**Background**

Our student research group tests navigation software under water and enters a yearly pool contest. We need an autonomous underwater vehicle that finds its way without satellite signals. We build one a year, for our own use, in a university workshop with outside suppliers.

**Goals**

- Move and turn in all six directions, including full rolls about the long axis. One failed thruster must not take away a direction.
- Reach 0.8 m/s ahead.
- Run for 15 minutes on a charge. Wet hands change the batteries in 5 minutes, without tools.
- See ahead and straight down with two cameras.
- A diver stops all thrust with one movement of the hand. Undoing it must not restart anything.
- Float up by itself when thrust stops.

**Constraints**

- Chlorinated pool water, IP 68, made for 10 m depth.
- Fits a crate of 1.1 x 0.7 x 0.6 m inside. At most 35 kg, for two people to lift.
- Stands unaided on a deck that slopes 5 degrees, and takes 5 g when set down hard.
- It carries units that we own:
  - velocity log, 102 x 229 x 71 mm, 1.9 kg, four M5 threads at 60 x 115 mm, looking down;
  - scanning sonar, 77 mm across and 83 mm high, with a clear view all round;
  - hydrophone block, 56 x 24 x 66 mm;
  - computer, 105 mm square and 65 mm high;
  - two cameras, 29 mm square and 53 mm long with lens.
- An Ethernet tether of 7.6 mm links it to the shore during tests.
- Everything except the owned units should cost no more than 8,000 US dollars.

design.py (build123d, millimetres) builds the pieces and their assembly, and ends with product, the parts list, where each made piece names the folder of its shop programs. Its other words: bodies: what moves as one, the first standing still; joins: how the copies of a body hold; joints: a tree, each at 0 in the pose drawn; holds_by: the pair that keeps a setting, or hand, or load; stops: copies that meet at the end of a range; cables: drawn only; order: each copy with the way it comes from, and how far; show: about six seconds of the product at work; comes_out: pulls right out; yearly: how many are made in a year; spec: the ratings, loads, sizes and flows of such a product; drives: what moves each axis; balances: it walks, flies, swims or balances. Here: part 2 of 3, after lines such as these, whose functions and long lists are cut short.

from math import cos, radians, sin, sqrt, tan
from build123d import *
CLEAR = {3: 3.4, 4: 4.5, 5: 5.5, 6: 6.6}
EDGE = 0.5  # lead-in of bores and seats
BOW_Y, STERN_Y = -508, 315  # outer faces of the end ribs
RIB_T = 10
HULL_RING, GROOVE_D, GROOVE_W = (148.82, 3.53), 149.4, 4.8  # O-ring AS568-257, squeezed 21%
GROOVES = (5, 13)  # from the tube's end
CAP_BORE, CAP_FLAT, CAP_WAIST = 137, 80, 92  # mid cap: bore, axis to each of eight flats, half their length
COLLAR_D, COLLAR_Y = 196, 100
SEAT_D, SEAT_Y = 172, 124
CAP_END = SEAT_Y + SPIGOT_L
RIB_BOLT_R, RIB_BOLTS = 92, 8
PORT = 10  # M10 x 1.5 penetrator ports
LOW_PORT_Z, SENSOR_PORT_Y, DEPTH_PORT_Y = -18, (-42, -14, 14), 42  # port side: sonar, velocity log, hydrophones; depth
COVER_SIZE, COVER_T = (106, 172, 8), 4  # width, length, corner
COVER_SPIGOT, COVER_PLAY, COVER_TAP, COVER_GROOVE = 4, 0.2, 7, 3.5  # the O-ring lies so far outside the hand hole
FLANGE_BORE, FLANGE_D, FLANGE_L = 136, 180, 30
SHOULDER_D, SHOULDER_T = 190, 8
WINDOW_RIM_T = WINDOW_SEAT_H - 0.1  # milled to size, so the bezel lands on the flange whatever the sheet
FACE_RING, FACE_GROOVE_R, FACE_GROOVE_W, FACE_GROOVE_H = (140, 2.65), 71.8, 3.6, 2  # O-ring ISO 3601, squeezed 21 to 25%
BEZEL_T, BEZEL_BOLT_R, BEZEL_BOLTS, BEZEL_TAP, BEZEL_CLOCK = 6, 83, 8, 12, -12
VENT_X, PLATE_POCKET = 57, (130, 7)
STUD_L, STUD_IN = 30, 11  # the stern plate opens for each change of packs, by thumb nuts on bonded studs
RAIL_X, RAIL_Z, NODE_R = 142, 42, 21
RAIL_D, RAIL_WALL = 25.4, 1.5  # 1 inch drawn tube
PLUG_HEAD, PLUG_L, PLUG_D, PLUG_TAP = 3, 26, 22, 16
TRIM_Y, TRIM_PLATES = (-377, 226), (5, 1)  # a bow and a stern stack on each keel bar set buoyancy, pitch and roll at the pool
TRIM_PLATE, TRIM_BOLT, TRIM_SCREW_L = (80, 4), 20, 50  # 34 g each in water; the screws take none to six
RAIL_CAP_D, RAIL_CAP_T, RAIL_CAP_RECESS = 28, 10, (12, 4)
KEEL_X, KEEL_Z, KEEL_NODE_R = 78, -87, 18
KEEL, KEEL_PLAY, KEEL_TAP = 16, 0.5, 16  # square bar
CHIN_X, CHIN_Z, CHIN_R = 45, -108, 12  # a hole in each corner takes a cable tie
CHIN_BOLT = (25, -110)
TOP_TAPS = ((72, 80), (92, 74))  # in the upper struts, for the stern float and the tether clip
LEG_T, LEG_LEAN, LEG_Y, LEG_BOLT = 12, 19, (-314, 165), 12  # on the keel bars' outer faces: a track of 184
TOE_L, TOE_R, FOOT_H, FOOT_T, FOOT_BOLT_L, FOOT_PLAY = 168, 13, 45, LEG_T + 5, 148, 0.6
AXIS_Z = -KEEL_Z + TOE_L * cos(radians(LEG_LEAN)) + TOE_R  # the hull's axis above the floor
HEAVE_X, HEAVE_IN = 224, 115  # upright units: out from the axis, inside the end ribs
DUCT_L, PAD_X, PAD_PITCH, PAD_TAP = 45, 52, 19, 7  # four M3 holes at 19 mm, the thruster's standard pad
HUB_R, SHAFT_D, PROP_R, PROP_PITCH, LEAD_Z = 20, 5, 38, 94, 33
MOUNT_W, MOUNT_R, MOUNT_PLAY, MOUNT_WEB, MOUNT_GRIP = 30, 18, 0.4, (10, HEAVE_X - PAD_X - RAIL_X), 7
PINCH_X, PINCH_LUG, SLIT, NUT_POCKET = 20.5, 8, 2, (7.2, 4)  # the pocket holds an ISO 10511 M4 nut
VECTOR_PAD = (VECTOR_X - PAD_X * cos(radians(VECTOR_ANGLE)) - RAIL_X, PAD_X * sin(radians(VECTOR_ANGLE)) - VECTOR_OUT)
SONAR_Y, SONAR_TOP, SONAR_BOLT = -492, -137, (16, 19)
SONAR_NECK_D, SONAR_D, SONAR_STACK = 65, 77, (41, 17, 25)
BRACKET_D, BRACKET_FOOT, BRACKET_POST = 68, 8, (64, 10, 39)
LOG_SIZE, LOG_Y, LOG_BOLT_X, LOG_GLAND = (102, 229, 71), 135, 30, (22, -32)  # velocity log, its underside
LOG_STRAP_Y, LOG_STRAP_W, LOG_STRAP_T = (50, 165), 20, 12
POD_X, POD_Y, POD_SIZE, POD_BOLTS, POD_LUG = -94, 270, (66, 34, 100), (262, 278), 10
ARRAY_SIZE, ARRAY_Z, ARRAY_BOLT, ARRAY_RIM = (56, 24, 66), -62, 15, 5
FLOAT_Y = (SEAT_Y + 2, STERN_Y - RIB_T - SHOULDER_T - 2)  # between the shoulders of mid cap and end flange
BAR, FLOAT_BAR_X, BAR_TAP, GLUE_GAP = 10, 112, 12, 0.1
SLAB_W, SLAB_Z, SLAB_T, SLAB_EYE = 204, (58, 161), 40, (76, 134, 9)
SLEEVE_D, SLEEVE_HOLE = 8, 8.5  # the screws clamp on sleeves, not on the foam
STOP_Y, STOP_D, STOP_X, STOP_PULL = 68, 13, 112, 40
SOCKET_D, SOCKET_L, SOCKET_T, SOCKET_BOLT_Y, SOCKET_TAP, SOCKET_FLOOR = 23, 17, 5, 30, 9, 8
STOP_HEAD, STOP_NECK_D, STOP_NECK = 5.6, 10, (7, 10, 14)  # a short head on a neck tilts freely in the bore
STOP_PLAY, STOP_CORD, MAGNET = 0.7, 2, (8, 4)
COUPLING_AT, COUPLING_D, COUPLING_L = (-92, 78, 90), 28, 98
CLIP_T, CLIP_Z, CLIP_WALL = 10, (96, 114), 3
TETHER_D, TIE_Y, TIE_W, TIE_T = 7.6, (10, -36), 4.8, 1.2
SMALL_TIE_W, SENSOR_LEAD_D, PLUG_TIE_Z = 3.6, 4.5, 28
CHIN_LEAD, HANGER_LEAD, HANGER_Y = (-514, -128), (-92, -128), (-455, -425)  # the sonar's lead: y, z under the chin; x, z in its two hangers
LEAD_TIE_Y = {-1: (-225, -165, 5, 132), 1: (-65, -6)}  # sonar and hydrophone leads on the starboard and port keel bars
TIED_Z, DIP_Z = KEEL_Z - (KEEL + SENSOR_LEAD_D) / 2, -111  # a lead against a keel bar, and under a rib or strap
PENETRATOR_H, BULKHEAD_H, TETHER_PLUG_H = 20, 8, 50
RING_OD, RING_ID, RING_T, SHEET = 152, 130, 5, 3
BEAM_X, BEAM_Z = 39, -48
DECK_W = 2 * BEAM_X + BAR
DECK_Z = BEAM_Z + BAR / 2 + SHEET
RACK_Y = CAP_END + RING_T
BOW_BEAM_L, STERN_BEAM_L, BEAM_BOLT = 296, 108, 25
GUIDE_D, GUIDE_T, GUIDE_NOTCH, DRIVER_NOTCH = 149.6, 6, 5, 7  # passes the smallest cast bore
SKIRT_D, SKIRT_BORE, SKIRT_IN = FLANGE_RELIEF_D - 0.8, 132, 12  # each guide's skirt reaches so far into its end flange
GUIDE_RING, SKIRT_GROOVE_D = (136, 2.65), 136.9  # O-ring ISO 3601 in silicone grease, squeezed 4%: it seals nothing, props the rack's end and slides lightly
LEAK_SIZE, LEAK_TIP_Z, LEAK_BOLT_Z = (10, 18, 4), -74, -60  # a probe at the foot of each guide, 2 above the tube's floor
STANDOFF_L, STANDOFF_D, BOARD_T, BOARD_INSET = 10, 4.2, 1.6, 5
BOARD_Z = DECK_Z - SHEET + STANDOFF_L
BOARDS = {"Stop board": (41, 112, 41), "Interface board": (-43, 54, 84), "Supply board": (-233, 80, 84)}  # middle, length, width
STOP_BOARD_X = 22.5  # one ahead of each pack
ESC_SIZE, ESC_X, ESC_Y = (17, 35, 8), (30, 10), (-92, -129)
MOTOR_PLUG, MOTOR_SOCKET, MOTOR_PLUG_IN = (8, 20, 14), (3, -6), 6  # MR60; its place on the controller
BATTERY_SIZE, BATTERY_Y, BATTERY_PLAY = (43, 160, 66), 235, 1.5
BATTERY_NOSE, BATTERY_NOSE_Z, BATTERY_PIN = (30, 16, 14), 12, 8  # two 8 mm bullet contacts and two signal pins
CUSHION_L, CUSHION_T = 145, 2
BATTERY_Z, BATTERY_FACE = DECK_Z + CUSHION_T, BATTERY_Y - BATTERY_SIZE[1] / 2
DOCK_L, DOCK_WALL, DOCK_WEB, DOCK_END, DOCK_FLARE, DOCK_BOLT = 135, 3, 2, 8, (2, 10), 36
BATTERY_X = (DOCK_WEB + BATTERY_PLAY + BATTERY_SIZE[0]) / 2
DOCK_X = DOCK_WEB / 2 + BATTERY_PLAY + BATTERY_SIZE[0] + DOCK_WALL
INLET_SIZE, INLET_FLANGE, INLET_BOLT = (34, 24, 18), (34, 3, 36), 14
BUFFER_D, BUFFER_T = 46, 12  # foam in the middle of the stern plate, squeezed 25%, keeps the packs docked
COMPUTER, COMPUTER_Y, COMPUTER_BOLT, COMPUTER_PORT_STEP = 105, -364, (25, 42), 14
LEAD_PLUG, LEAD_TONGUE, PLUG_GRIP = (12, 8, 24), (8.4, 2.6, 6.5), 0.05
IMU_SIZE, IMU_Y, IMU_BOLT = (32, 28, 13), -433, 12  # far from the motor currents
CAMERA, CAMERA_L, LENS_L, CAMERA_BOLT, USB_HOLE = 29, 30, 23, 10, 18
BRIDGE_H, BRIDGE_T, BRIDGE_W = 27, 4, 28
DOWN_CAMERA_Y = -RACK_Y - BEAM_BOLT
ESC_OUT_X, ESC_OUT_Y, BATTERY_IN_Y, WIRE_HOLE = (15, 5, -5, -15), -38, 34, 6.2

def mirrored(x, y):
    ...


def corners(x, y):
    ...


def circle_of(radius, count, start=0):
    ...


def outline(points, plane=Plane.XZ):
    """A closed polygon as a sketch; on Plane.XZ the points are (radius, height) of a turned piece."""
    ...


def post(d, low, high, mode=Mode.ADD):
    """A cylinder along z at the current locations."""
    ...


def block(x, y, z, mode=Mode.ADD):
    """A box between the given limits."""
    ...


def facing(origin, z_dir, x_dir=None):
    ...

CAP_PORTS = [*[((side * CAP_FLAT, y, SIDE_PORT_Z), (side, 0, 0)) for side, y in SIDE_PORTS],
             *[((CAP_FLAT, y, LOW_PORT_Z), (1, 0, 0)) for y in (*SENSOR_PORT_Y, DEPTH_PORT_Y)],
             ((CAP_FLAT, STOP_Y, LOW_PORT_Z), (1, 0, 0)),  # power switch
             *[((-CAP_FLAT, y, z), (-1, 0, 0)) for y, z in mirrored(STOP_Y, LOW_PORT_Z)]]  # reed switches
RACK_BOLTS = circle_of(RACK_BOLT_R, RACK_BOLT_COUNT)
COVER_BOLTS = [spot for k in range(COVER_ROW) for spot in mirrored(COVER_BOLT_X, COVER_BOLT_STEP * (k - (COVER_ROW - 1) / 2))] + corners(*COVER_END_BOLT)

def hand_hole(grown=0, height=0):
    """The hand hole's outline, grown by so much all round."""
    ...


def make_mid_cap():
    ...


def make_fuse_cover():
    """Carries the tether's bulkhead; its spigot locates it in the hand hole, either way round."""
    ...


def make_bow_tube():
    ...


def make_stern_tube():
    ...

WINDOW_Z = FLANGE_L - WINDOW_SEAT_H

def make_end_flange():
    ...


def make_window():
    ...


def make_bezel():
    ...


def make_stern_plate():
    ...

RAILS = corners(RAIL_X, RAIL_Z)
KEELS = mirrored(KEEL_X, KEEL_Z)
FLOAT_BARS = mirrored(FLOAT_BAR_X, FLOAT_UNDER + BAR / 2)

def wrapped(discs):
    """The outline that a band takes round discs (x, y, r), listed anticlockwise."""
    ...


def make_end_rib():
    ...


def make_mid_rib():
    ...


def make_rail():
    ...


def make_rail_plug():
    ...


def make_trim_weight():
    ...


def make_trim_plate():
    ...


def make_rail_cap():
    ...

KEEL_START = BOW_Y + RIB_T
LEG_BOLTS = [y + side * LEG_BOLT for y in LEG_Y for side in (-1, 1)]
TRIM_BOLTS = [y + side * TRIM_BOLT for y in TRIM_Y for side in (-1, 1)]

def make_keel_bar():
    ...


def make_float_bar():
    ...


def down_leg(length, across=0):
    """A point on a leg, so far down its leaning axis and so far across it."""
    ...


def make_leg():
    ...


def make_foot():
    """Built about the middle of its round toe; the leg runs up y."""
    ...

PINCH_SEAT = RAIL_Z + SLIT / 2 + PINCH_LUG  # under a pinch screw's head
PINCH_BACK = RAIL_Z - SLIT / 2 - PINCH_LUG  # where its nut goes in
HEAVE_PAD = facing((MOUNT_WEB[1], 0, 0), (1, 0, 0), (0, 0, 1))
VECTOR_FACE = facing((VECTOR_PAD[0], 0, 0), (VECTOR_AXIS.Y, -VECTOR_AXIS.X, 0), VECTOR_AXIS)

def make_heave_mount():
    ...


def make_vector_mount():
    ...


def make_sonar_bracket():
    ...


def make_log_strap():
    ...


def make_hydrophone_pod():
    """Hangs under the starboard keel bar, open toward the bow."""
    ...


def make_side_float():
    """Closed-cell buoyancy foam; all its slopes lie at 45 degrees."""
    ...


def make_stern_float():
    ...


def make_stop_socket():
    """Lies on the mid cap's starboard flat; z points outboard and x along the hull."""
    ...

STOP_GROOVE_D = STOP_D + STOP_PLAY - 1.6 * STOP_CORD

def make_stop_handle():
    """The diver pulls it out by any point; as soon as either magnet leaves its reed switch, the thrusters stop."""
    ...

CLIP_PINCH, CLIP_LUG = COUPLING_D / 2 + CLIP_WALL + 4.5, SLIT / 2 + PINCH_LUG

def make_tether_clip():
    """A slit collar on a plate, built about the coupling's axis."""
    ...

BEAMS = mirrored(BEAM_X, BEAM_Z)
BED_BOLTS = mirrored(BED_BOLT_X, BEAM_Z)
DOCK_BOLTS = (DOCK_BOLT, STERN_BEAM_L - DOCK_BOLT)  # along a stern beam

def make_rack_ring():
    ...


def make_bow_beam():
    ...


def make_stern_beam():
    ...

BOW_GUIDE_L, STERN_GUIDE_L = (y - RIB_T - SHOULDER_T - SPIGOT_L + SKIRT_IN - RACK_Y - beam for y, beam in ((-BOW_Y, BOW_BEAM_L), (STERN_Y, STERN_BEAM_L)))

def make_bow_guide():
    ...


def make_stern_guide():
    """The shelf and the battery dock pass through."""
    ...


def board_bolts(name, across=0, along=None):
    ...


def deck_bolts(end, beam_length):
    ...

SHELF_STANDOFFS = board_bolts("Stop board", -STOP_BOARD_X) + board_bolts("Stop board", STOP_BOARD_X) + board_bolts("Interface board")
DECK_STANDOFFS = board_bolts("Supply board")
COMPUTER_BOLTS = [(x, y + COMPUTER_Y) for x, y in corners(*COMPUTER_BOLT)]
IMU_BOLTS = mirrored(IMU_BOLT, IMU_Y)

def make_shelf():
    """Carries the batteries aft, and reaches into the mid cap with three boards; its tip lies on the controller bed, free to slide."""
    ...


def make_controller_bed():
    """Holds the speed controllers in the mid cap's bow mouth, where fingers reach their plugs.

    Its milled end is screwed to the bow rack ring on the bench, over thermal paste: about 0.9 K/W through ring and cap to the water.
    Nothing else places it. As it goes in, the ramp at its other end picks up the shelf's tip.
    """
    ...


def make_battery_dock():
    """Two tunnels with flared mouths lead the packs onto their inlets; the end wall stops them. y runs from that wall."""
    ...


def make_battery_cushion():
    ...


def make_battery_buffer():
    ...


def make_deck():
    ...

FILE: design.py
def make_camera_bridge():
    inner, w = CAMERA / 2 + 4, BRIDGE_W / 2
    with BuildPart() as bridge:
        block((-DECK_W / 2, DECK_W / 2), (-w, w), (0, BRIDGE_T))
        block((-inner - BRIDGE_T, inner + BRIDGE_T), (-w, w), (0, BRIDGE_H + BRIDGE_T))
        fillet(bridge.edges().filter_by(Axis.Y).group_by(Axis.Z)[-1], 3)
        block((-inner, inner), (-w, w), (0, BRIDGE_H), Mode.SUBTRACT)
        Hole(USB_HOLE / 2)
        with Locations(*corners(CAMERA_BOLT, CAMERA_BOLT)):
            Hole(CLEAR[3] / 2)
        with Locations(*mirrored(BEAM_X, 0)):
            Hole(CLEAR[4] / 2)
    return bridge.part


def bare_board(name):
    with BuildPart() as board:
        with BuildSketch():
            RectangleRounded(BOARDS[name][2], BOARDS[name][1], 2)
        extrude(amount=BOARD_T)
        with Locations(*board_bolts(name, along=0)):
            Hole(3.2 / 2)
    return board.part


def make_stop_board():
    with BuildPart() as board:
        add(bare_board("Stop board"))
        with Locations(*mirrored(BATTERY_PIN, BATTERY_IN_Y)):
            Hole(WIRE_HOLE / 2)
    return board.part


def make_interface_board():
    return bare_board("Interface board")


def make_supply_board():
    return bare_board("Supply board")


# ================================================================ the bought thruster: nose toward +z, pad toward +x
ARM_R, ARM_W, ARM_Z = 44, 7, (11, 19)
BASE_Z = (14, 30)


def make_thruster_duct():  # the screws inside the bought unit are left out
    end = DUCT_L / 2
    with BuildPart() as duct:
        with BuildSketch(Plane.XZ):
            with BuildLine():
                ThreePointArc((40.5, -end), (39.4, -10), (39, 6))
                ThreePointArc((39, 6), (40.4, 15), (44, 21.5))
                ThreePointArc((44, 21.5), (46.6, end), (48.8, 20))
                ThreePointArc((48.8, 20), (47.6, 0), (43.5, -end))
                Line((43.5, -end), (40.5, -end))
            make_face()
            with BuildLine():  # tail cone
                Polyline((0, -45), (0, -14), (HUB_R - 3, -14), (HUB_R - 3, -9), (HUB_R, -9), (HUB_R, -18))
                ThreePointArc((HUB_R, -18), (14, -33), (0, -45))
            make_face()
        revolve(axis=Axis.Z)
        with PolarLocations(0, 4, 45):
            block((HUB_R - 2, 41.5), (-1.2, 1.2), (1 - end, -11))
        with BuildSketch(Plane.YZ.offset(PAD_X)):
            RectangleRounded(28, 30, 6)
        extrude(amount=-10)
        with PolarLocations(0, 4):
            block((30, ARM_R), (-ARM_W / 2, ARM_W / 2), (ARM_Z[0], end), Mode.SUBTRACT)
        with Locations(*[facing((PAD_X, y, z), (1, 0, 0)) for y, z in corners(PAD_PITCH / 2, PAD_PITCH / 2)]):
            post(3, -PAD_TAP, 0, Mode.SUBTRACT)
        with PolarLocations(0, 3, 90, 270), Locations(facing((49, 0, 15), (1, 0, 0))):
            post(5.6, -1.2, 1, Mode.SUBTRACT)  # the arms' screw heads
    return duct.part


def make_thruster_base():
    with BuildPart() as base:
        for turn in range(0, 360, 90):
            arm = outline([(HUB_R - 2, 17), (40, ARM_Z[0] + 2), (40, ARM_Z[1]), (HUB_R - 2, 29)], Plane.XZ.rotated((0, 0, turn)))
            extrude(arm, 1.8, both=True)
        with PolarLocations(0, 4):
            block((39.5, ARM_R), (-ARM_W / 2, ARM_W / 2), ARM_Z)
        revolve(outline([(3.5, -2), (5, -2), (5, 19), (HUB_R - 3, 19), (HUB_R - 3, BASE_Z[0]), (HUB_R, BASE_Z[0]), (HUB_R, BASE_Z[1]),
                         (HUB_R - 3, BASE_Z[1]), (HUB_R - 3, 23), (3.5, 23)]), Axis.Z)
    return base.part


def make_thruster_nose():
    with BuildPart() as nose:
        with BuildSketch(Plane.XZ):
            with BuildLine():
                Polyline((0, 68), (0, 42), (HUB_R - 6, 42), (HUB_R - 6, BASE_Z[1]), (HUB_R, BASE_Z[1]), (HUB_R, 42))
                ThreePointArc((HUB_R, 42), (16.6, 55), (8.5, 65))
                ThreePointArc((8.5, 65), (4.5, 67.2), (0, 68))
            make_face()
        revolve(axis=Axis.Z)
        with Locations((0, -14), (0, 14)):
            post(7, 47, 68, Mode.SUBTRACT)
            post(5.5, 47, 50)
    return nose.part


def make_thruster_stator():  # nine wound teeth in resin
    with BuildPart() as stator:
        with BuildSketch():
            Circle(7)
            with PolarLocations(9.5, 9):
                Trapezoid(7.6, 6, 72, rotation=90)
            with PolarLocations(13, 9):
                Rectangle(1.6, 7)
            Circle(5, mode=Mode.SUBTRACT)
        extrude(amount=12)
    return stator.part


def make_thruster_sleeve():  # flanged plastic bearing
    with BuildPart() as sleeve:
        post(7, -6, 0)
        post(10, 0, 1)
        Hole((SHAFT_D + 0.08) / 2)
    return sleeve.part


def make_thruster_rotor():  # bell, twelve magnets and shaft
    with BuildPart() as rotor:
        revolve(outline([(0, -6), (18, -6), (18, 13), (16.5, 13), (16.5, -3.1), (SHAFT_D / 2, -3.1), (SHAFT_D / 2, 31), (0, 31)]), Axis.Z)
        with PolarLocations(0, 12):
            block((14.8, 16.8), (-2.8, 2.8), (0, 12))
    return rotor.part


def make_thruster_collar():
    with BuildPart() as collar:
        post(11, 24.1, 30)
        post(SHAFT_D, 24, 30, Mode.SUBTRACT)
    return collar.part


def propeller(hand):
    low, high = -6, 9
    with BuildPart() as prop:
        with BuildSketch(Plane.XY.offset(low), mode=Mode.PRIVATE) as section:
            with BuildLine():
                Polyline((HUB_R - 1, -1.6), (PROP_R, -2.2), (PROP_R, 2.2), (HUB_R - 1, 1.6), close=True)
            make_face()
        blade = Solid.extrude_linear_with_rotation(section.face(), (0, 0, 0), (0, 0, high - low), hand * 360 * (high - low) / PROP_PITCH)
        revolve(outline([(0, -8), (HUB_R, -8), (HUB_R, 13), (18, 13), (18, -6), (0, -6)]), Axis.Z)
        with PolarLocations(0, 3):
            add(blade)
    return prop.part


def make_right_propeller():
    return propeller(1)


def make_left_propeller():
    return propeller(-1)


# ================================================================ other bought units
SONAR_GLAND = (SONAR_NECK_D / 2 + 3.5, 4, -9)  # a wet-mate elbow plug on the port side, pointing ahead


def make_sonar_housing():
    h = SONAR_STACK[0]
    with BuildPart() as housing:
        post(SONAR_NECK_D, -h, 0)
        post(SONAR_NECK_D - 8, -h, -8, Mode.SUBTRACT)
        with Locations(facing(SONAR_GLAND, (0, -1, 0))):
            post(12, -18, 0)
        with Locations(*corners(*SONAR_BOLT)):
            post(3, -6, 0, Mode.SUBTRACT)
    return housing.part


def make_sonar_ring():
    top, low = -SONAR_STACK[0], -sum(SONAR_STACK[:2])
    with BuildPart() as ring:
        revolve(outline([(6, top), (SONAR_D / 2 - 3, top), (SONAR_D / 2, top - 3), (SONAR_D / 2, low), (33, low), (33, top - 4), (6, top - 4)]), Axis.Z)
    return ring.part


def make_sonar_boot():
    top, low = -sum(SONAR_STACK[:2]), -sum(SONAR_STACK)
    with BuildPart() as boot:
        post(SONAR_D, low, top)
        fillet(boot.edges().group_by(Axis.Z)[0], 7)
        post(66, low + 4, top, Mode.SUBTRACT)
    return boot.part


def make_sonar_motor():  # stepper with encoder
    with BuildPart() as motor:
        block((-14, 14), (-14, 14), (-SONAR_STACK[0], -12))
        chamfer(motor.edges().filter_by(Axis.Z), 3)
        post(5.08, -SONAR_STACK[0], -20, Mode.SUBTRACT)
        post(9, -26, -22, Mode.SUBTRACT)
    return motor.part


def make_sonar_transducer():
    with BuildPart() as transducer:
        post(5, -60, -20.5)
        post(8.8, -25.95, -22.05)
        block((-27, 27), (-6, 6), (-75, -56))
    return transducer.part


def make_velocity_log():
    w, length, h = LOG_SIZE
    with BuildPart() as log:
        with BuildSketch():
            RectangleRounded(w, length, 24)
        extrude(amount=8 - h)
        fillet(log.edges().group_by(Axis.Z)[0], 5)
        with Locations((0, w / 2 + 4 - length / 2)):
            post(w - 14, -h, 8 - h)
        with Locations(facing((LOG_GLAND[0], -length / 2, LOG_GLAND[1]), (0, -1, 0))):
            post(18, 0, 14)
        with Locations(*[(x, y - LOG_Y) for y in LOG_STRAP_Y for x in (-LOG_BOLT_X, LOG_BOLT_X)]):
            post(5, -10, 0, Mode.SUBTRACT)
    return log.part


def make_hydrophone_array():
    w, d, h = ARRAY_SIZE
    with BuildPart() as array:
        block((-w / 2, w / 2), (0, d), (-h / 2, h / 2))
        block((ARRAY_RIM - w / 2, w / 2 - ARRAY_RIM), (0, 1.5), (ARRAY_RIM - h / 2, h / 2 - ARRAY_RIM), Mode.SUBTRACT)
        with Locations(facing((0, d, 0), (0, 1, 0))), Locations(*mirrored(ARRAY_BOLT, 0)):
            post(3, -8, 0, Mode.SUBTRACT)
    return array.part


PORT_THREAD = 14


def port_fitting(head, cap_d, cap_h, bore=0):
    """An M10 hull fitting; its O-ring is captive under the hexagon."""
    with BuildPart() as fitting:
        post(PORT, -PORT_THREAD, 0)
        with BuildSketch():
            RegularPolygon(8, 6, major_radius=False)
        extrude(amount=head)
        if cap_h:
            post(cap_d, head, head + cap_h)
            chamfer(fitting.edges().group_by(Axis.Z)[-1], 1)
        if bore:
            Hole(bore / 2)
    return fitting.part


def make_thruster_penetrator():
    return port_fitting(7, 14, PENETRATOR_H - 7, 6.5)


def make_sensor_penetrator():
    return port_fitting(7, 14, PENETRATOR_H - 7, 4.7)


def make_depth_sensor():
    return port_fitting(7, 14, 4)


def make_reed_switch():
    return port_fitting(6, 0, 0)


def make_power_switch():
    return port_fitting(6, 10, 8)


def make_power_knob():
    with BuildPart() as knob:
        post(18, 8, 22)
        chamfer(knob.edges().group_by(Axis.Z)[-1], 1)
        post(10.08, 8, 14.04, Mode.SUBTRACT)
        with PolarLocations(10, 6):
            post(4, 8, 22, Mode.SUBTRACT)
    return knob.part


def make_vent_plug():
    return port_fitting(7, 15, 12)


def make_relief_valve():
    return port_fitting(7, 13, 18)


def make_tether_bulkhead():
    return port_fitting(6, 15, BULKHEAD_H + 6)


def make_tether_plug():
    with BuildPart() as plug:
        revolve(outline([(7.5, 0), (13, 0), (14, 1), (14, 12), (13.4, 13), (13.4, 16), (14, 17), (14, TETHER_PLUG_H - 4), (12, TETHER_PLUG_H - 1), (7, TETHER_PLUG_H), (4.5, TETHER_PLUG_H + 14),
                         (0, TETHER_PLUG_H + 14), (0, 12), (7.5, 12)]), Axis.Z)
    return plug.part


def make_tether_coupling():
    r = COUPLING_D / 2
    with BuildPart() as coupling:
        revolve(outline([(0, -10), (5, -10), (7, 0), (r - 3, 0), (r, 4), (r, COUPLING_L - 8), (r - 3, COUPLING_L - 1), (6, COUPLING_L), (4.5, COUPLING_L + 6), (0, COUPLING_L + 6)]), Axis.Z)
    return coupling.part


TETHER_RISE = (RAIL_D + TETHER_D) / 2 + 0.2


def make_tether_tie():
    """A cable tie round the rail and both runs of the tether, with its tail."""
    runs = [(TETHER_RISE * sin(radians(a)), TETHER_RISE * cos(radians(a)), TETHER_D / 2 + 0.3) for a in (16, -16)]
    discs = [(0, 0, RAIL_D / 2), *runs]
    outer, inner = wrapped([(x, y, r + TIE_T) for x, y, r in discs]), wrapped(discs)
    with BuildPart() as tie:
        extrude(outer, TIE_W / 2, both=True)
        top = runs[0][1] + runs[0][2]
        block((1, 7), (top + TIE_T / 2, top + 6), (-3.5, 3.5))
        with Locations(Pos(4, top + 3) * Rot(0, 0, -20)):
            block((-TIE_T / 2, TIE_T / 2), (0, 40), (-TIE_W / 2, TIE_W / 2))
        extrude(inner, TIE_W, both=True, mode=Mode.SUBTRACT)
    return tie.part


def make_plug_tie():
    """Its head lies toward +x, and its tail bends up from there."""
    r = COUPLING_D / 2
    with BuildPart() as tie:
        post(COUPLING_D + 2 * TIE_T, -SMALL_TIE_W / 2, SMALL_TIE_W / 2)
        block((r, r + 5), (-2.5, 2.5), (-3, 3))
        with Locations(Pos(r + 3, 0) * Rot(0, -35, 0)):
            block((0, 24), (-TIE_T / 2, TIE_T / 2), (-SMALL_TIE_W / 2, SMALL_TIE_W / 2))
        Hole(r)
    return tie.part


def frame_tie(side, x, y, tail):
    """A cable tie round a square of the frame and a sensor lead at x, y below it; its head lies under the lead."""
    r, bend = SENSOR_LEAD_D / 2, 0.3
    c = side / 2 - 0.7 * bend
    discs = [(c, c, bend), (-c, c, bend), *[(-c, -c, bend)] * (x > -c), (x, y, r), (c, -c, bend)]
    outer, inner = wrapped([(u, v, size + TIE_T) for u, v, size in discs]), wrapped(discs)
    with BuildPart() as tie:
        extrude(outer, SMALL_TIE_W / 2, both=True)
        block((x - 2.5, x + 2.5), (y - r - 5, y - r - TIE_T / 2), (-3, 3))
        block((x - TIE_T / 2, x + TIE_T / 2), (y - r - 5 - tail, y - r - 5), (-SMALL_TIE_W / 2, SMALL_TIE_W / 2))
        extrude(inner, SMALL_TIE_W, both=True, mode=Mode.SUBTRACT)
    return tie.part


CHIN_WEB = (BOW_Y + RIB_T / 2, CHIN_Z - CHIN_R + RIB_T / 2)  # middle of what is left of the bow rib under its tie hole


def make_lead_tie():
    return frame_tie(KEEL, 0, TIED_Z - KEEL_Z, 1)


def make_hanger_tie():
    return frame_tie(KEEL, HANGER_LEAD[0] + KEEL_X, HANGER_LEAD[1] - KEEL_Z, 4)


def make_chin_tie():
    return frame_tie(RIB_T, CHIN_LEAD[0] - CHIN_WEB[0], CHIN_LEAD[1] - CHIN_WEB[1], 1)


def make_battery():
    w, length, h = BATTERY_SIZE
    with BuildPart() as battery:
        block((-w / 2, w / 2), (-length / 2, length / 2), (0, h))
        fillet(battery.edges(), 3)
        with Locations((0, -length / 2, BATTERY_NOSE_Z - BATTERY_Z)):
            Box(*BATTERY_NOSE, align=(Align.CENTER, Align.MAX, Align.CENTER))
        chamfer(battery.edges().group_by(Axis.Y)[0], BATTERY_PLAY)
        block((-12, 12), (length / 2, length / 2 + 8), (3, 15))  # pull tab
        block((-12, 12), (length / 2, length / 2 + 6), (6, 15), Mode.SUBTRACT)
    return battery.part


def make_battery_inlet():
    """Built from the face of the dock's end wall; the pack comes from +y."""
    w, length, h = BATTERY_NOSE
    with BuildPart() as inlet:
        Box(*INLET_SIZE, align=(Align.CENTER, Align.MAX, Align.CENTER))
        with Locations((0, -DOCK_END, 0)):
            Box(*INLET_FLANGE, align=(Align.CENTER, Align.MAX, Align.CENTER))
        Box(w + 0.2, length + 0.5, h + 0.2, align=(Align.CENTER, Align.MAX, Align.CENTER), mode=Mode.SUBTRACT)
        chamfer(inlet.faces().sort_by(Axis.Y)[-1].inner_wires()[0].edges(), 1)
        with Locations(*[facing((0, 0, z), (0, 1, 0)) for z in (-INLET_BOLT, INLET_BOLT)]):
            Hole(CLEAR[3] / 2)
    return inlet.part


def make_speed_controller():
    w, d, h = ESC_SIZE
    with BuildPart() as esc:
        block((-w / 2, w / 2), (-d / 2, d / 2), (0, h))
        fillet(esc.edges().filter_by(Axis.Y).group_by(Axis.Z)[-1], 1)
        with Locations((*MOTOR_SOCKET, h)):
            Box(MOTOR_PLUG[0] - 2, MOTOR_PLUG[1] - 2, 2 * MOTOR_PLUG_IN, mode=Mode.SUBTRACT)
    return esc.part


def keyed_plug(grip, tongue):  # contacts and key are left out
    with BuildPart() as plug:
        Box(*grip, align=(Align.CENTER, Align.CENTER, Align.MIN))
        fillet(plug.edges().filter_by(Axis.Z), 2)
        Box(tongue[0] + PLUG_GRIP, *tongue[1:], align=(Align.CENTER, Align.CENTER, Align.MAX))
    return plug.part


def make_motor_plug():
    return keyed_plug(MOTOR_PLUG, (MOTOR_PLUG[0] - 2, MOTOR_PLUG[1] - 2, MOTOR_PLUG_IN))


def make_lead_plug():
    return keyed_plug(LEAD_PLUG, LEAD_TONGUE)


def lead_socket():
    Box(*LEAD_TONGUE, align=(Align.CENTER, Align.CENTER, Align.MAX), mode=Mode.SUBTRACT)


COMPUTER_PORT_Z, SINK_Z = 16, (22, 65)
COMPUTER_PORTS = [facing((COMPUTER_PORT_STEP * k, COMPUTER / 2, COMPUTER_PORT_Z), (0, 1, 0)) for k in range(-3, 4)]


def make_computer_carrier():
    half = COMPUTER / 2
    with BuildPart() as carrier:
        block((-half, half), (-half, half), (8, 10))
        block((-44, 44), (-46, 32), (10, SINK_Z[0]))
        with GridLocations(COMPUTER_PORT_STEP, 0, len(COMPUTER_PORTS), 1):
            block((-6, 6), (half - 18, half), (10, SINK_Z[0] - 1))
        with Locations(*COMPUTER_PORTS):
            lead_socket()
        with Locations(*corners(*COMPUTER_BOLT)):
            post(8, 0, 8)
            post(3, 0, 7, Mode.SUBTRACT)
    return carrier.part


def make_computer_heat_sink():
    half = COMPUTER / 2
    with BuildPart() as sink:
        block((-half + 2, half - 2), (-half, half - 20), (SINK_Z[0], SINK_Z[1] - 10))
        with GridLocations(8, 0, 12, 1):
            block((-3, 3), (-half, half), (SINK_Z[0] + 6, SINK_Z[1]), Mode.SUBTRACT)
    return sink.part


def make_computer_fan():
    low, high = SINK_Z[1] - 10, SINK_Z[1]
    with BuildPart() as fan:
        with BuildSketch(Plane.XY.offset(low)), Locations((0, -10)):
            RectangleRounded(60, 60, 5)
            Circle(28, mode=Mode.SUBTRACT)
            Circle(12)
            with PolarLocations(20, 7):
                Rectangle(20, 5, rotation=20)
        extrude(amount=high - low)
    return fan.part


def make_inertial_unit():
    w, d, h = IMU_SIZE
    with BuildPart() as unit:
        block((-w / 2, w / 2), (-d / 2, d / 2), (0, h))
        fillet(unit.edges().filter_by(Axis.Z), 3)
        with Locations(*mirrored(IMU_BOLT, 0)):
            post(3, 0, 7, Mode.SUBTRACT)
    return unit.part


def make_camera():
    with BuildPart() as camera:
        block((-CAMERA / 2, CAMERA / 2), (-CAMERA / 2, CAMERA / 2), (0, CAMERA_L))
        chamfer(camera.edges().filter_by(Axis.Z), 1.5)
        revolve(outline([(0, CAMERA_L), (11, CAMERA_L), (11, CAMERA_L + 6), (14, CAMERA_L + 6), (14, CAMERA_L + LENS_L), (12, CAMERA_L + LENS_L),
                         (9, CAMERA_L + LENS_L - 3), (0, CAMERA_L + LENS_L - 2)]), Axis.Z)
        with Locations(*corners(CAMERA_BOLT, CAMERA_BOLT)):
            post(3, 0, 7, Mode.SUBTRACT)
        with Locations(Rot(180, 0, 0)):
            lead_socket()
    return camera.part


def make_leak_probe():
    """Built about its screw; the sponge tip points to -y."""
    (w, length, t), tip = LEAK_SIZE, LEAK_TIP_Z - LEAK_BOLT_Z
    with BuildPart() as probe:
        block((-w / 2, w / 2), (tip, tip + length), (-t, 0))
        Hole(CLEAR[3] / 2)
    return probe.part


# ================================================================ standard parts
KEY = {3: 2.5, 4: 3, 5: 4, 6: 5}


def make_socket_screw(d, length):  # ISO 4762
    head = {3: 5.5, 4: 7, 5: 8.5, 6: 10}[d]
    with BuildPart() as screw:
        revolve(outline([(0, -length), (0.38 * d, -length), (d / 2, 0.12 * d - length), (d / 2, 0), (head / 2, 0), (head / 2, 0.9 * d), (0.45 * head, d), (0, d)]), Axis.Z)
        with BuildSketch(Plane.XY.offset(d)):
            RegularPolygon(KEY[d] / 2, 6, major_radius=False)
        extrude(amount=-0.55 * d, mode=Mode.SUBTRACT)
    return screw.part


def make_trim_screw():  # ISO 4017 M5, threaded to the head
    with BuildPart() as screw:
        post(5, -TRIM_SCREW_L, 0)
        chamfer(screw.edges().group_by(Axis.Z)[0], EDGE)
        with BuildSketch():
            RegularPolygon(4, 6, major_radius=False)
        extrude(amount=3.5)
    return screw.part


def make_countersunk_screw(d, length):  # ISO 10642
    with BuildPart() as screw:
        revolve(outline([(0, -length), (0.4 * d, -length), (d / 2, 0.1 * d - length), (d / 2, -0.62 * d), (1.12 * d, 0), (0, 0)]), Axis.Z)
        with BuildSketch():
            RegularPolygon(KEY[d - 1] / 2, 6, major_radius=False)
        extrude(amount=-0.44 * d, mode=Mode.SUBTRACT)
    return screw.part


def make_tapping_screw():  # pan head, 2.9 x 9.5
    with BuildPart() as screw:
        revolve(outline([(0, -9.5), (0.3, -9.5), (1.45, -7.2), (1.45, 0), (2.75, 0), (2.75, 1.4), (1.8, 2.4), (0, 2.4)]), Axis.Z)
    return screw.part


def make_stud():
    with BuildPart() as stud:
        post(4, -STUD_L, 0)
        chamfer(stud.edges().group_by(Axis.Z)[0], EDGE)
    return stud.part


def make_thumb_nut():  # knurled, M4
    with BuildPart() as nut:
        post(8, 0, 5.2)
        post(16, 5.2, 9.2)
        Hole(4 / 2)
    return nut.part


def make_ring(bore, outside, low, high):
    """Washers, sleeves and standoffs."""
    with BuildPart() as ring:
        post(outside, low, high)
        Hole(bore / 2)
    return ring.part


def make_lock_nut(d):  # ISO 10511
    flats, metal, height = {4: (7, 3.2, 5), 5: (8, 4.7, 6.2)}[d]
    with BuildPart() as nut:
        with BuildSketch():
            RegularPolygon(flats / 2, 6, major_radius=False)
        extrude(amount=metal)
        post(flats - 0.4, metal, height)
        Hole(d / 2)
    return nut.part


def make_o_ring(bore, cord):
    with BuildPart() as ring:
        Torus((bore + cord) / 2, cord / 2)
    return ring.part

def make_cover_seal():  # the window's size of O-ring, laid in the oblong groove
    path = hand_hole(COVER_GROOVE).wire()
    with BuildPart() as ring:
        with BuildSketch(Plane(path @ 0, z_dir=path % 0)):
            Circle(FACE_RING[1] / 2)
        sweep(path=path)
    return ring.part


def make_magnet():
    with BuildPart() as magnet:
        post(MAGNET[0], 0, MAGNET[1])
    return magnet.part


# ================================================================ places
HULL = Pos(0, 0, AXIS_Z)
ENDS = (-1, 1)  # bow, stern
END_Y = {-1: BOW_Y, 1: STERN_Y}
UP, DOWN = (0, 0, 1), (0, 0, -1)


def at(x, y, z, z_dir=UP, x_dir=None):
    return HULL * facing((x, y, z), z_dir, x_dir)


def outward(end, distance):
    """Across the hull, so far from its middle, with z toward that end and y up."""
    return at(0, end * distance, 0, (0, end, 0), (-end, 0, 0))


def on(place, spots, z=0, flip=False):
    return [place * Pos(x, y, z) * Rot(180 * flip, 0, 0) for x, y in spots]


MID_RIBS = [outward(end, COLLAR_Y) for end in ENDS]
END_RIBS = [outward(end, abs(END_Y[end]) - RIB_T) for end in ENDS]
FLANGES = [rib * Pos(0, 0, -SHOULDER_T) * Rot(0, 0, clock) for rib, clock in zip(END_RIBS, (BEZEL_CLOCK, 0))]
RACKS = [outward(end, CAP_END) for end in ENDS]
GUIDES = [outward(end, RACK_Y + length) for end, length in zip(ENDS, (BOW_BEAM_L, STERN_BEAM_L))]
DECK = at(0, 0, DECK_Z)
CORNERS = [(side, end) for end in ENDS for side in (-1, 1)]
HEAVE_MOUNTS = [at(side * RAIL_X, END_Y[end] - end * HEAVE_IN, 0, UP, (side, 0, 0)) for side, end in CORNERS]
VECTOR_MOUNTS = [at(side * RAIL_X, END_Y[end] - end * VECTOR_PAD[1], 0, (0, 0, -side * end), (side, 0, 0)) for side, end in CORNERS]
PADS = [mount * HEAVE_PAD for mount in HEAVE_MOUNTS] + [mount * VECTOR_FACE for mount in VECTOR_MOUNTS]
THRUSTERS = [pad * facing((0, 0, PAD_X), (1, 0, 0), (0, 0, -1)) for pad in PADS]
RIGHT_HANDED, LEFT_HANDED = (0, 3, 4, 7), (1, 2, 5, 6)
PINCHES = [mount * facing((-PINCH_X, 0, 0), (0, 0, side)) for mount in HEAVE_MOUNTS + VECTOR_MOUNTS for side in (1, -1)]
KEEL_INSIDE = KEEL_X - KEEL / 2
LEG_OUTSIDE = KEEL_X + KEEL / 2 + LEG_T
LEGS = [at(side * (LEG_OUTSIDE - LEG_T / 2), LEG_Y[end > 0], KEEL_Z, (end, 0, 0), (0, end, 0)) for side, end in CORNERS]
FEET = [leg * Pos(down_leg(TOE_L)) * Rot(0, 0, LEG_LEAN) for leg in LEGS]
FOOT_BOLTS = [foot * Pos(0, TOE_L - FOOT_BOLT_L, 0) * Rot(180 * (side != end), 0, 0) for foot, (side, end) in zip(FEET, CORNERS)]
KEEL_UNDER = KEEL_Z - KEEL / 2
SONAR = at(0, SONAR_Y, SONAR_TOP)
POD = at(POD_X, POD_Y, KEEL_UNDER)
SOCKET = at(-CAP_FLAT, 0, LOW_PORT_Z, (-1, 0, 0))
HANDLE = SOCKET * Pos(0, 0, SOCKET_FLOOR)
CLIP = at(*COUPLING_AT[:2], 0)
CLIP_SCREW = CLIP * facing((-CLIP_PINCH, 0, sum(CLIP_Z) / 2), (0, -1, 0))
PORTS = [at(*spot, way) for spot, way in CAP_PORTS]
COVER, TETHER_PORT = at(0, 0, CAP_FLAT), at(0, 0, CAP_FLAT + COVER_T)
STANDOFFS = SHELF_STANDOFFS + DECK_STANDOFFS
CAMERAS = [GUIDES[0] * Pos(0, 0, GUIDE_T), at(0, DOWN_CAMERA_Y, DECK_Z + BRIDGE_H, DOWN)]
COMPUTER_AT = at(0, COMPUTER_Y, DECK_Z)
PROBES = [guide * Pos(0, LEAK_BOLT_Z) for guide in GUIDES]
ESCS = [(side * x, y) for side in (-1, 1) for x in ESC_X for y in ESC_Y]  # in the order of SIDE_PORTS
BED_TOP = BEAM_Z + BAR / 2
ESC_TOP = BED_TOP + ESC_SIZE[2]
MOTOR_PLUGS = [(x + MOTOR_SOCKET[0], y + MOTOR_SOCKET[1]) for x, y in ESCS]
INLETS = [at(x, BATTERY_FACE, z) for x, z in mirrored(BATTERY_X, BATTERY_NOSE_Z)]
CLOSURE_BOLTS = circle_of(BEZEL_BOLT_R, BEZEL_BOLTS)
TRIM_STACKS = [(side, y, count) for side in (-1, 1) for y, count in zip(TRIM_Y, TRIM_PLATES)]
LEAD_TIES = [(side, y) for side, stations in LEAD_TIE_Y.items() for y in stations]

if __name__ == "__main__":
    end_flange, end_rib, mid_rib, rail, rail_plug, rail_cap = make_end_flange(), make_end_rib(), make_mid_rib(), make_rail(), make_rail_plug(), make_rail_cap()
    keel_bar, float_bar, side_float, leg, foot, log_strap = make_keel_bar(), make_float_bar(), make_side_float(), make_leg(), make_foot(), make_log_strap()
    heave_mount, vector_mount, rack_ring, bow_beam, stern_beam = make_heave_mount(), make_vector_mount(), make_rack_ring(), make_bow_beam(), make_stern_beam()
    duct, base, nose, stator, sleeve = make_thruster_duct(), make_thruster_base(), make_thruster_nose(), make_thruster_stator(), make_thruster_sleeve()
    rotor, collar, right_propeller, left_propeller = make_thruster_rotor(), make_thruster_collar(), make_right_propeller(), make_left_propeller()
    thruster_penetrator, sensor_penetrator, magnet = make_thruster_penetrator(), make_sensor_penetrator(), make_magnet()
    battery, inlet, esc, camera, reed_switch = make_battery(), make_battery_inlet(), make_speed_controller(), make_camera(), make_reed_switch()
    motor_plug, lead_plug, leak_probe, plug_tie, lead_tie = make_motor_plug(), make_lead_plug(), make_leak_probe(), make_plug_tie(), make_lead_tie()
    stud, thumb_nut, tapping_screw, stop_board = make_stud(), make_thumb_nut(), make_tapping_screw(), make_stop_board()
    foot_nut, leg_nut, tether_tie = make_lock_nut(4), make_lock_nut(5), make_tether_tie()
    trim_weight, trim_plate, float_sleeve = make_trim_weight(), make_trim_plate(), make_ring(4.3, SLEEVE_D, 0, SLAB_T)
    hull_seal, face_seal, stop_ring = make_o_ring(GROOVE_D, HULL_RING[1]), make_o_ring(*FACE_RING), make_o_ring(STOP_GROOVE_D, STOP_CORD)
    standoff, guide_ring, hanger_tie = make_ring(3, STANDOFF_D, 0, STANDOFF_L), make_o_ring(SKIRT_GROOVE_D, GUIDE_RING[1]), make_hanger_tie()
    keel_washer, float_washer, leg_washer = make_ring(6.4, 18, 0, 1.6), make_ring(4.3, 12, 0, 1), make_ring(5.3, 10, 0, 1)
    screw = {size: make_socket_screw(*size) for size in [(3, 8), (3, 10), (3, 12), (3, 16), (4, 12), (4, 16), (4, 20), (4, 25), (4, 50), (5, 18), (5, 20), (5, 25), (5, 40), (6, 20), (6, 25)]}
    shelf_screw, trim_screw = make_countersunk_screw(4, 12), make_trim_screw()

    assembly = Compound(children=[
        HULL * make_mid_cap(),  # Mid cap-1
        outward(-1, SEAT_Y) * make_bow_tube(),  # Bow tube-1
        outward(1, SEAT_Y) * make_stern_tube(),  # Stern tube-1
        *[place * end_flange for place in FLANGES],  # End flange
        FLANGES[0] * Pos(0, 0, FLANGE_L - WINDOW_RIM_T) * make_window(),  # Window-1
        FLANGES[0] * Pos(0, 0, FLANGE_L) * make_bezel(),  # Bezel-1
        FLANGES[1] * Pos(0, 0, FLANGE_L) * make_stern_plate(),  # Stern plate-1
        *[outward(end, SEAT_Y + start + GROOVE_W / 2) * hull_seal for end in ENDS for start in GROOVES],  # Hull seal
        *[place * Pos(0, 0, -start - GROOVE_W / 2) * hull_seal for place in FLANGES for start in GROOVES],  # Hull seal
        *[place * Pos(0, 0, WINDOW_Z - FACE_GROOVE_H + FACE_RING[1] / 2) * face_seal for place in FLANGES],  # Face seal
        *[spot * screw[4, 16] for spot in on(FLANGES[0], CLOSURE_BOLTS, FLANGE_L + BEZEL_T)],  # Bezel screw
        *[spot * stud for spot in on(FLANGES[1], CLOSURE_BOLTS, FLANGE_L - STUD_IN + STUD_L)],  # Stern stud
        *[spot * thumb_nut for spot in on(FLANGES[1], CLOSURE_BOLTS, FLANGE_L + BEZEL_T)],  # Thumb nut
        FLANGES[1] * Pos(-VENT_X, 0, FLANGE_L + BEZEL_T) * make_vent_plug(),  # Vent plug-1
        FLANGES[1] * Pos(VENT_X, 0, FLANGE_L + BEZEL_T) * make_relief_valve(),  # Relief valve-1
        *[place * thruster_penetrator for place in PORTS[:8]],  # Thruster penetrator
        *[place * sensor_penetrator for place in PORTS[8:11]],  # Sensor penetrator
        PORTS[11] * make_depth_sensor(),  # Depth sensor-1
        COVER * Pos(0, 0, FACE_RING[1] / 2 - FACE_GROOVE_H) * make_cover_seal(),  # Cover seal-1
        COVER * make_fuse_cover(),  # Fuse cover-1
        *[spot * screw[3, 10] for spot in on(COVER, COVER_BOLTS, COVER_T)],  # Cover screw
        TETHER_PORT * make_tether_bulkhead(),  # Tether bulkhead-1
        TETHER_PORT * Pos(0, 0, BULKHEAD_H) * make_tether_plug(),  # Tether plug-1
        *[place * reed_switch for place in PORTS[13:]],  # Reed switch
        PORTS[12] * make_power_switch(),  # Power switch-1
        PORTS[12] * make_power_knob(),  # Power knob-1
        SOCKET * make_stop_socket(),  # Stop socket-1
        *[spot * screw[4, 12] for spot in on(SOCKET, mirrored(SOCKET_BOLT_Y, 0), SOCKET_T)],  # Socket screw
        HANDLE * make_stop_handle(),  # Stop handle-1
        *[spot * magnet for spot in on(HANDLE, mirrored(STOP_Y, 0))],  # Stop magnet
        *[spot * stop_ring for spot in on(HANDLE, mirrored(STOP_Y, 0), STOP_HEAD / 2)],  # Friction ring

        *[place * mid_rib for place in MID_RIBS],  # Mid rib
        *[spot * screw[5, 18] for place in MID_RIBS for spot in on(place, circle_of(RIB_BOLT_R, RIB_BOLTS), RIB_T)],  # Rib screw
        *[place * end_rib for place in END_RIBS],  # End rib
        *[at(x, KEEL_START + PLUG_HEAD, z, (0, 1, 0)) * rail for x, z in RAILS],  # Rail
        *[at(x, END_Y[end] - end * RIB_T, z, (0, end, 0)) * rail_plug for end in ENDS for x, z in RAILS],  # Rail plug
        *[at(x, KEEL_START + PLUG_L, z, (0, 1, 0)) * trim_weight for x, z in RAILS[:2]],  # Trim weight
        *[at(x, END_Y[end], z, (0, end, 0)) * rail_cap for end in ENDS for x, z in RAILS],  # Rail cap
        *[spot * screw[6, 20] for place in END_RIBS for spot in on(place, RAILS, RIB_T + RAIL_CAP_T - RAIL_CAP_RECESS[1])],  # Rail screw
        *[at(x, KEEL_START, z) * keel_bar for x, z in KEELS],  # Keel bar
        *[spot * keel_washer for place in END_RIBS for spot in on(place, KEELS, RIB_T)],  # Keel washer
        *[spot * screw[6, 25] for place in END_RIBS for spot in on(place, KEELS, RIB_T + 1.6)],  # Keel screw
        *[place * leg for place in LEGS],  # Leg
        *[at(side * (LEG_OUTSIDE + 1), y, KEEL_Z, (side, 0, 0)) * screw[5, 40] for side in (-1, 1) for y in LEG_BOLTS],  # Leg screw
        *[at(side * LEG_OUTSIDE, y, KEEL_Z, (side, 0, 0)) * leg_washer for side in (-1, 1) for y in LEG_BOLTS],  # Leg washer
        *[at(side * KEEL_INSIDE, y, KEEL_Z, (-side, 0, 0)) * leg_nut for side in (-1, 1) for y in LEG_BOLTS],  # Leg nut
        *[place * foot for place in FEET],  # Foot
        *[place * Pos(0, 0, FOOT_T / 2) * screw[4, 25] for place in FOOT_BOLTS],  # Foot screw
        *[place * Rot(180, 0, 0) * Pos(0, 0, FOOT_T / 2) * foot_nut for place in FOOT_BOLTS],  # Foot nut
        *[at(side * (KEEL_INSIDE - k * TRIM_PLATE[1]), y, KEEL_Z, (-side, 0, 0)) * trim_plate for side, y, count in TRIM_STACKS for k in range(count)],  # Trim plate
        *[at(side * (KEEL_X + KEEL / 2), y, KEEL_Z, (side, 0, 0)) * trim_screw for side in (-1, 1) for y in TRIM_BOLTS],  # Trim screw
        *[at(side * (KEEL_INSIDE - count * TRIM_PLATE[1]), y + end * TRIM_BOLT, KEEL_Z, (-side, 0, 0)) * leg_nut for side, y, count in TRIM_STACKS for end in ENDS],  # Trim nut

        *[place * heave_mount for place in HEAVE_MOUNTS],  # Heave mount
        *[place * vector_mount for place in VECTOR_MOUNTS],  # Vector mount
        *[place * Pos(0, 0, PINCH_BACK + NUT_POCKET[1]) * Rot(180, 0, 30) * foot_nut for place in PINCHES],  # Pinch nut
        *[place * Pos(0, 0, PINCH_SEAT) * screw[4, 20] for place in PINCHES],  # Pinch screw
        *[spot * screw[3, 12] for pad in PADS for spot in on(pad, corners(PAD_PITCH / 2, PAD_PITCH / 2), -MOUNT_GRIP, flip=True)],  # Thruster screw
        *[place * duct for place in THRUSTERS],  # Thruster duct
        *[place * base for place in THRUSTERS],  # Thruster base
        *[place * nose for place in THRUSTERS],  # Thruster nose
        *[place * stator for place in THRUSTERS],  # Thruster stator
        *[place * seat * sleeve for place in THRUSTERS for seat in (Pos(0, 0, 23), Pos(0, 0, -2) * Rot(180, 0, 0))],  # Thruster sleeve
        *[place * rotor for place in THRUSTERS],  # Thruster rotor
        *[place * collar for place in THRUSTERS],  # Thruster collar
        *[THRUSTERS[k] * right_propeller for k in RIGHT_HANDED],  # Right propeller
        *[THRUSTERS[k] * left_propeller for k in LEFT_HANDED],  # Left propeller

        SONAR * make_sonar_bracket(),  # Sonar bracket-1
        *[spot * screw[5, 20] for spot in on(END_RIBS[0], mirrored(*CHIN_BOLT), RIB_T)],  # Bracket screw
        *[spot * screw[3, 12] for spot in on(SONAR, corners(*SONAR_BOLT), BRACKET_FOOT)],  # Sonar screw
        SONAR * make_sonar_housing(),  # Sonar housing-1
        SONAR * make_sonar_ring(),  # Sonar ring-1
        SONAR * make_sonar_boot(),  # Sonar boot-1
        SONAR * make_sonar_motor(),  # Sonar motor-1
        SONAR * make_sonar_transducer(),  # Sonar transducer-1
        at(0, LOG_Y, KEEL_UNDER - LOG_STRAP_T) * make_velocity_log(),  # Velocity log-1
        *[at(0, y, KEEL_UNDER - LOG_STRAP_T) * log_strap for y in LOG_STRAP_Y],  # Log strap
        *[at(x, y, KEEL_UNDER) * screw[5, 20] for y in LOG_STRAP_Y for x in (-LOG_BOLT_X, LOG_BOLT_X)],  # Log screw
        *[at(x, y, KEEL_UNDER - LOG_STRAP_T, DOWN) * screw[5, 25] for y in LOG_STRAP_Y for x, _ in KEELS],  # Strap screw
        POD * make_hydrophone_pod(),  # Hydrophone pod-1
        POD * Pos(0, 0, ARRAY_Z) * make_hydrophone_array(),  # Hydrophone array-1
        *[spot * screw[3, 16] for spot in on(POD * facing((0, POD_SIZE[1], ARRAY_Z), (0, 1, 0)), mirrored(ARRAY_BOLT, 0))],  # Array screw
        *[at(-KEEL_X - KEEL / 2 - POD_LUG, y, KEEL_Z, (-1, 0, 0)) * screw[5, 20] for y in POD_BOLTS],  # Pod screw
        *[at(x, COLLAR_Y + RIB_T, z) * float_bar for x, z in FLOAT_BARS],  # Float bar
        *[at(0, sum(FLOAT_Y) / 2, 0, UP, (side, 0, 0)) * side_float for side in (-1, 1)],  # Side float
        *[spot * screw[4, 20] for spot in on(MID_RIBS[1], FLOAT_BARS, flip=True) + on(END_RIBS[1], FLOAT_BARS, RIB_T)],  # Float bar screw
        END_RIBS[1] * Pos(0, 0, RIB_T) * make_stern_float(),  # Stern float-1
        *[spot * float_sleeve for spot in on(END_RIBS[1], mirrored(*TOP_TAPS[0]), RIB_T)],  # Float sleeve
        *[spot * float_washer for spot in on(END_RIBS[1], mirrored(*TOP_TAPS[0]), RIB_T + SLAB_T)],  # Float washer
        *[spot * screw[4, 50] for spot in on(END_RIBS[1], mirrored(*TOP_TAPS[0]), RIB_T + SLAB_T + 1)],  # Float screw
        CLIP * make_tether_clip(),  # Tether clip-1
        *[spot * screw[4, 20] for spot in on(MID_RIBS[1], TOP_TAPS, -CLIP_T, flip=True)],  # Clip screw
        CLIP_SCREW * Pos(0, 0, NUT_POCKET[1] - CLIP_LUG) * Rot(180, 0, 30) * foot_nut,  # Pinch nut-17
        CLIP_SCREW * Pos(0, 0, CLIP_LUG) * screw[4, 20],  # Pinch screw-17
        at(*COUPLING_AT) * make_tether_coupling(),  # Tether coupling-1
        *[at(-RAIL_X, y, RAIL_Z, (0, -1, 0)) * tether_tie for y in TIE_Y],  # Tether tie
        at(*COUPLING_AT) * Pos(0, 0, PLUG_TIE_Z) * Rot(0, 0, -25) * plug_tie,  # Plug tie-1
        TETHER_PORT * Pos(0, 0, PLUG_TIE_Z) * Rot(0, 0, 155) * plug_tie,  # Plug tie-2
        *[at(side * KEEL_X, y, KEEL_Z, (0, -1, 0)) * lead_tie for side, y in LEAD_TIES],  # Lead tie
        *[at(-KEEL_X, y, KEEL_Z, (0, -1, 0)) * hanger_tie for y in HANGER_Y],  # Hanger tie
        at(-CHIN_X, *CHIN_WEB, (1, 0, 0)) * make_chin_tie(),  # Chin tie-1

        *[place * rack_ring for place in RACKS],  # Rack ring
        *[spot * screw[3, 12] for place in RACKS for spot in on(place, RACK_BOLTS, RING_T)],  # Rack screw
        *[at(x, -RACK_Y - BOW_BEAM_L, z) * bow_beam for x, z in BEAMS],  # Bow beam
        *[at(x, RACK_Y, z) * stern_beam for x, z in BEAMS],  # Stern beam
        *[spot * shelf_screw for place in RACKS for spot in on(place, BEAMS, flip=True)],  # Beam screw
        GUIDES[0] * make_bow_guide(),  # Bow guide-1
        GUIDES[1] * make_stern_guide(),  # Stern guide-1
        *[place * Pos(0, 0, length - SKIRT_IN / 2) * guide_ring for place, length in zip(GUIDES, (BOW_GUIDE_L, STERN_GUIDE_L))],  # Guide ring
        *[spot * screw[4, 16] for place in GUIDES for spot in on(place, BEAMS, GUIDE_T)],  # Guide screw
        DECK * Pos(0, 0, -SHEET) * make_deck(),  # Deck-1
        DECK * Pos(0, 0, -SHEET) * make_shelf(),  # Shelf-1
        at(0, 0, BEAM_Z) * make_controller_bed(),  # Controller bed-1
        *[spot * screw[4, 16] for spot in on(RACKS[0], BED_BOLTS, RING_T)],  # Bed screw
        *[spot * screw[4, 12] for spot in on(DECK, deck_bolts(-1, BOW_BEAM_L)[2:])],  # Deck screw
        *[spot * screw[4, 16] for spot in on(DECK, deck_bolts(-1, BOW_BEAM_L)[:2], BRIDGE_T)],  # Bridge screw
        *[spot * shelf_screw for spot in on(DECK, deck_bolts(1, STERN_BEAM_L))],  # Shelf screw
        *[spot * standoff for spot in on(DECK, STANDOFFS, -SHEET)],  # Standoff
        *[at(x, y, BOARD_Z) * stop_board for x, y in mirrored(STOP_BOARD_X, BOARDS["Stop board"][0])],  # Stop board
        at(0, BOARDS["Interface board"][0], BOARD_Z) * make_interface_board(),  # Interface board-1
        at(0, BOARDS["Supply board"][0], BOARD_Z) * make_supply_board(),  # Supply board-1
        *[spot * screw[3, 8] for spot in on(HULL, STANDOFFS, BOARD_Z + BOARD_T)],  # Board screw
        *[spot * esc for spot in on(HULL, ESCS, BED_TOP)],  # Speed controller
        *[spot * motor_plug for spot in on(HULL, MOTOR_PLUGS, ESC_TOP)],  # Motor plug
        at(0, BATTERY_FACE, 0) * make_battery_dock(),  # Battery dock-1
        *[at(side * DOCK_X, RACK_Y + y, BEAM_Z, (side, 0, 0)) * screw[4, 12] for side in (-1, 1) for y in DOCK_BOLTS],  # Dock screw
        *[place * inlet for place in INLETS],  # Battery inlet
        *[place * facing((0, -DOCK_END - INLET_FLANGE[1], z), (0, -1, 0)) * tapping_screw for place in INLETS for z in (-INLET_BOLT, INLET_BOLT)],  # Inlet screw
        *[at(side * BATTERY_X, BATTERY_Y, BATTERY_Z) * battery for side in (-1, 1)],  # Battery
        at(0, BATTERY_FACE + CUSHION_L / 2, DECK_Z) * make_battery_cushion(),  # Battery cushion-1
        FLANGES[1] * Pos(0, 0, WINDOW_Z + PLATE_POCKET[1] - BUFFER_T) * make_battery_buffer(),  # Battery buffer-1
        COMPUTER_AT * make_computer_carrier(),  # Computer carrier-1
        COMPUTER_AT * make_computer_heat_sink(),  # Computer heat sink-1
        COMPUTER_AT * make_computer_fan(),  # Computer fan-1
        at(0, IMU_Y, DECK_Z) * make_inertial_unit(),  # Inertial unit-1
        *[spot * screw[3, 8] for spot in on(DECK, COMPUTER_BOLTS + IMU_BOLTS, -SHEET, flip=True)],  # Unit screw
        at(0, DOWN_CAMERA_Y, DECK_Z) * make_camera_bridge(),  # Camera bridge-1
        *[place * camera for place in CAMERAS],  # Camera
        *[spot * screw[3, 10] for place, t in zip(CAMERAS, (GUIDE_T, BRIDGE_T)) for spot in on(place, corners(CAMERA_BOLT, CAMERA_BOLT), -t, flip=True)],  # Camera screw
        *[COMPUTER_AT * port * lead_plug for port in COMPUTER_PORTS],  # Lead plug
        *[place * Rot(180, 0, 0) * lead_plug for place in CAMERAS],  # Lead plug
        *[place * leak_probe for place in PROBES],  # Leak probe
        *[place * Pos(0, 0, -LEAK_SIZE[2]) * Rot(180, 0, 0) * tapping_screw for place in PROBES],  # Probe screw
    ])


# ================================================================ product
RED, BLACK, GREY, BARE = "#6b1519 anodised aluminium", "#1d1b1e anodised aluminium", "#34303a anodised aluminium", "aluminium"
ALLOY, SHEET_ALLOY = "aluminium 6061-T6", "aluminium 5052-H32"
THRUST = 51  # newtons
THRUSTER = f"flooded brushless thruster 16 V 350 W, 490 rpm/V, {THRUST} N"
SCANNER = "scanning sonar 750 kHz 12 V 5 W, its head on a stepper motor"
SWITCH = "M10 rotary hull switch 30 V 5 A with O-ring"
JETSON = "embedded GPU computer 12 V 30 W with heat sink and fan"
MADE = {
    "Mid cap": (ALLOY, RED), "End flange": (ALLOY, RED), "Stern plate": (ALLOY, RED), "Bezel": (ALLOY, GREY),
    "Bow tube": ("acrylic", "clear"), "Stern tube": ("acrylic", "clear"), "Window": ("acrylic", "clear"),
    "Mid rib": (ALLOY, RED), "End rib": (ALLOY, RED), "Rail": (ALLOY, BLACK), "Rail plug": (ALLOY, BLACK), "Rail cap": (ALLOY, BLACK),
    "Keel bar": (ALLOY, BLACK), "Float bar": (ALLOY, BLACK), "Log strap": (ALLOY, BLACK), "Sonar bracket": (ALLOY, BLACK),
    "Leg": ("PC", "clear"), "Foot": ("PA12", "#1b2430 plastic"), "Heave mount": ("PA12", "black plastic"), "Vector mount": ("PA12", "black plastic"),
    "Hydrophone pod": ("PA12", "#d5e2d6 plastic"), "Tether clip": ("PA12", "black plastic"),
    "Stop socket": ("PA12", "black plastic"), "Stop handle": ("PA12", "#7fe04a plastic"),
    "Side float": ("foam", "#eeeae2 plastic"), "Stern float": ("foam", "#e2ded2 plastic"),  # rigid closed-cell PVC foam
    "Rack ring": (SHEET_ALLOY, BARE), "Deck": (SHEET_ALLOY, BARE), "Shelf": (SHEET_ALLOY, BARE), "Bow beam": (ALLOY, BARE), "Stern beam": (ALLOY, BARE),
    "Bow guide": ("PA12", "#b9bec2 plastic"), "Stern guide": ("PA12", "#b9bec2 plastic"), "Camera bridge": ("PA12", "white plastic"),
    "Stop board": ("FR4", "green plastic"), "Interface board": ("FR4", "green plastic"), "Supply board": ("FR4", "green plastic"),
    "Trim weight": ("brass C360", "brass"), "Trim plate": ("stainless steel 316", "stainless steel"), "Battery dock": ("PA12", "white plastic"),
    "Battery cushion": ("foam", "black plastic"), "Battery buffer": ("foam", "black plastic"), "Controller bed": (ALLOY, BARE), "Fuse cover": (ALLOY, BLACK),
}
SCREWS = {  # those that take no lock nut have a nylon patch (DIN 267-28)
    "Bezel screw": "M4x16", "Socket screw": "M4x12", "Rib screw": "M5x18", "Rail screw": "M6x20", "Keel screw": "M6x25", "Leg screw": "M5x40",
    "Foot screw": "M4x25", "Pinch screw": "M4x20", "Thruster screw": "M3x12", "Bracket screw": "M5x20", "Sonar screw": "M3x12", "Log screw": "M5x20",
    "Strap screw": "M5x25", "Array screw": "M3x16", "Pod screw": "M5x20", "Float bar screw": "M4x20", "Float screw": "M4x50", "Clip screw": "M4x20",
    "Rack screw": "M3x12", "Bed screw": "M4x16", "Guide screw": "M4x16", "Deck screw": "M4x12", "Bridge screw": "M4x16", "Board screw": "M3x8",
    "Unit screw": "M3x8", "Camera screw": "M3x10", "Dock screw": "M4x12", "Cover screw": "M3x10",
}


def unit(name, finish, material, grams, threads=()):
    return {"bought": name, "finish": finish, "material": material, "grams": grams, **({"threads": list(threads)} if threads else {})}
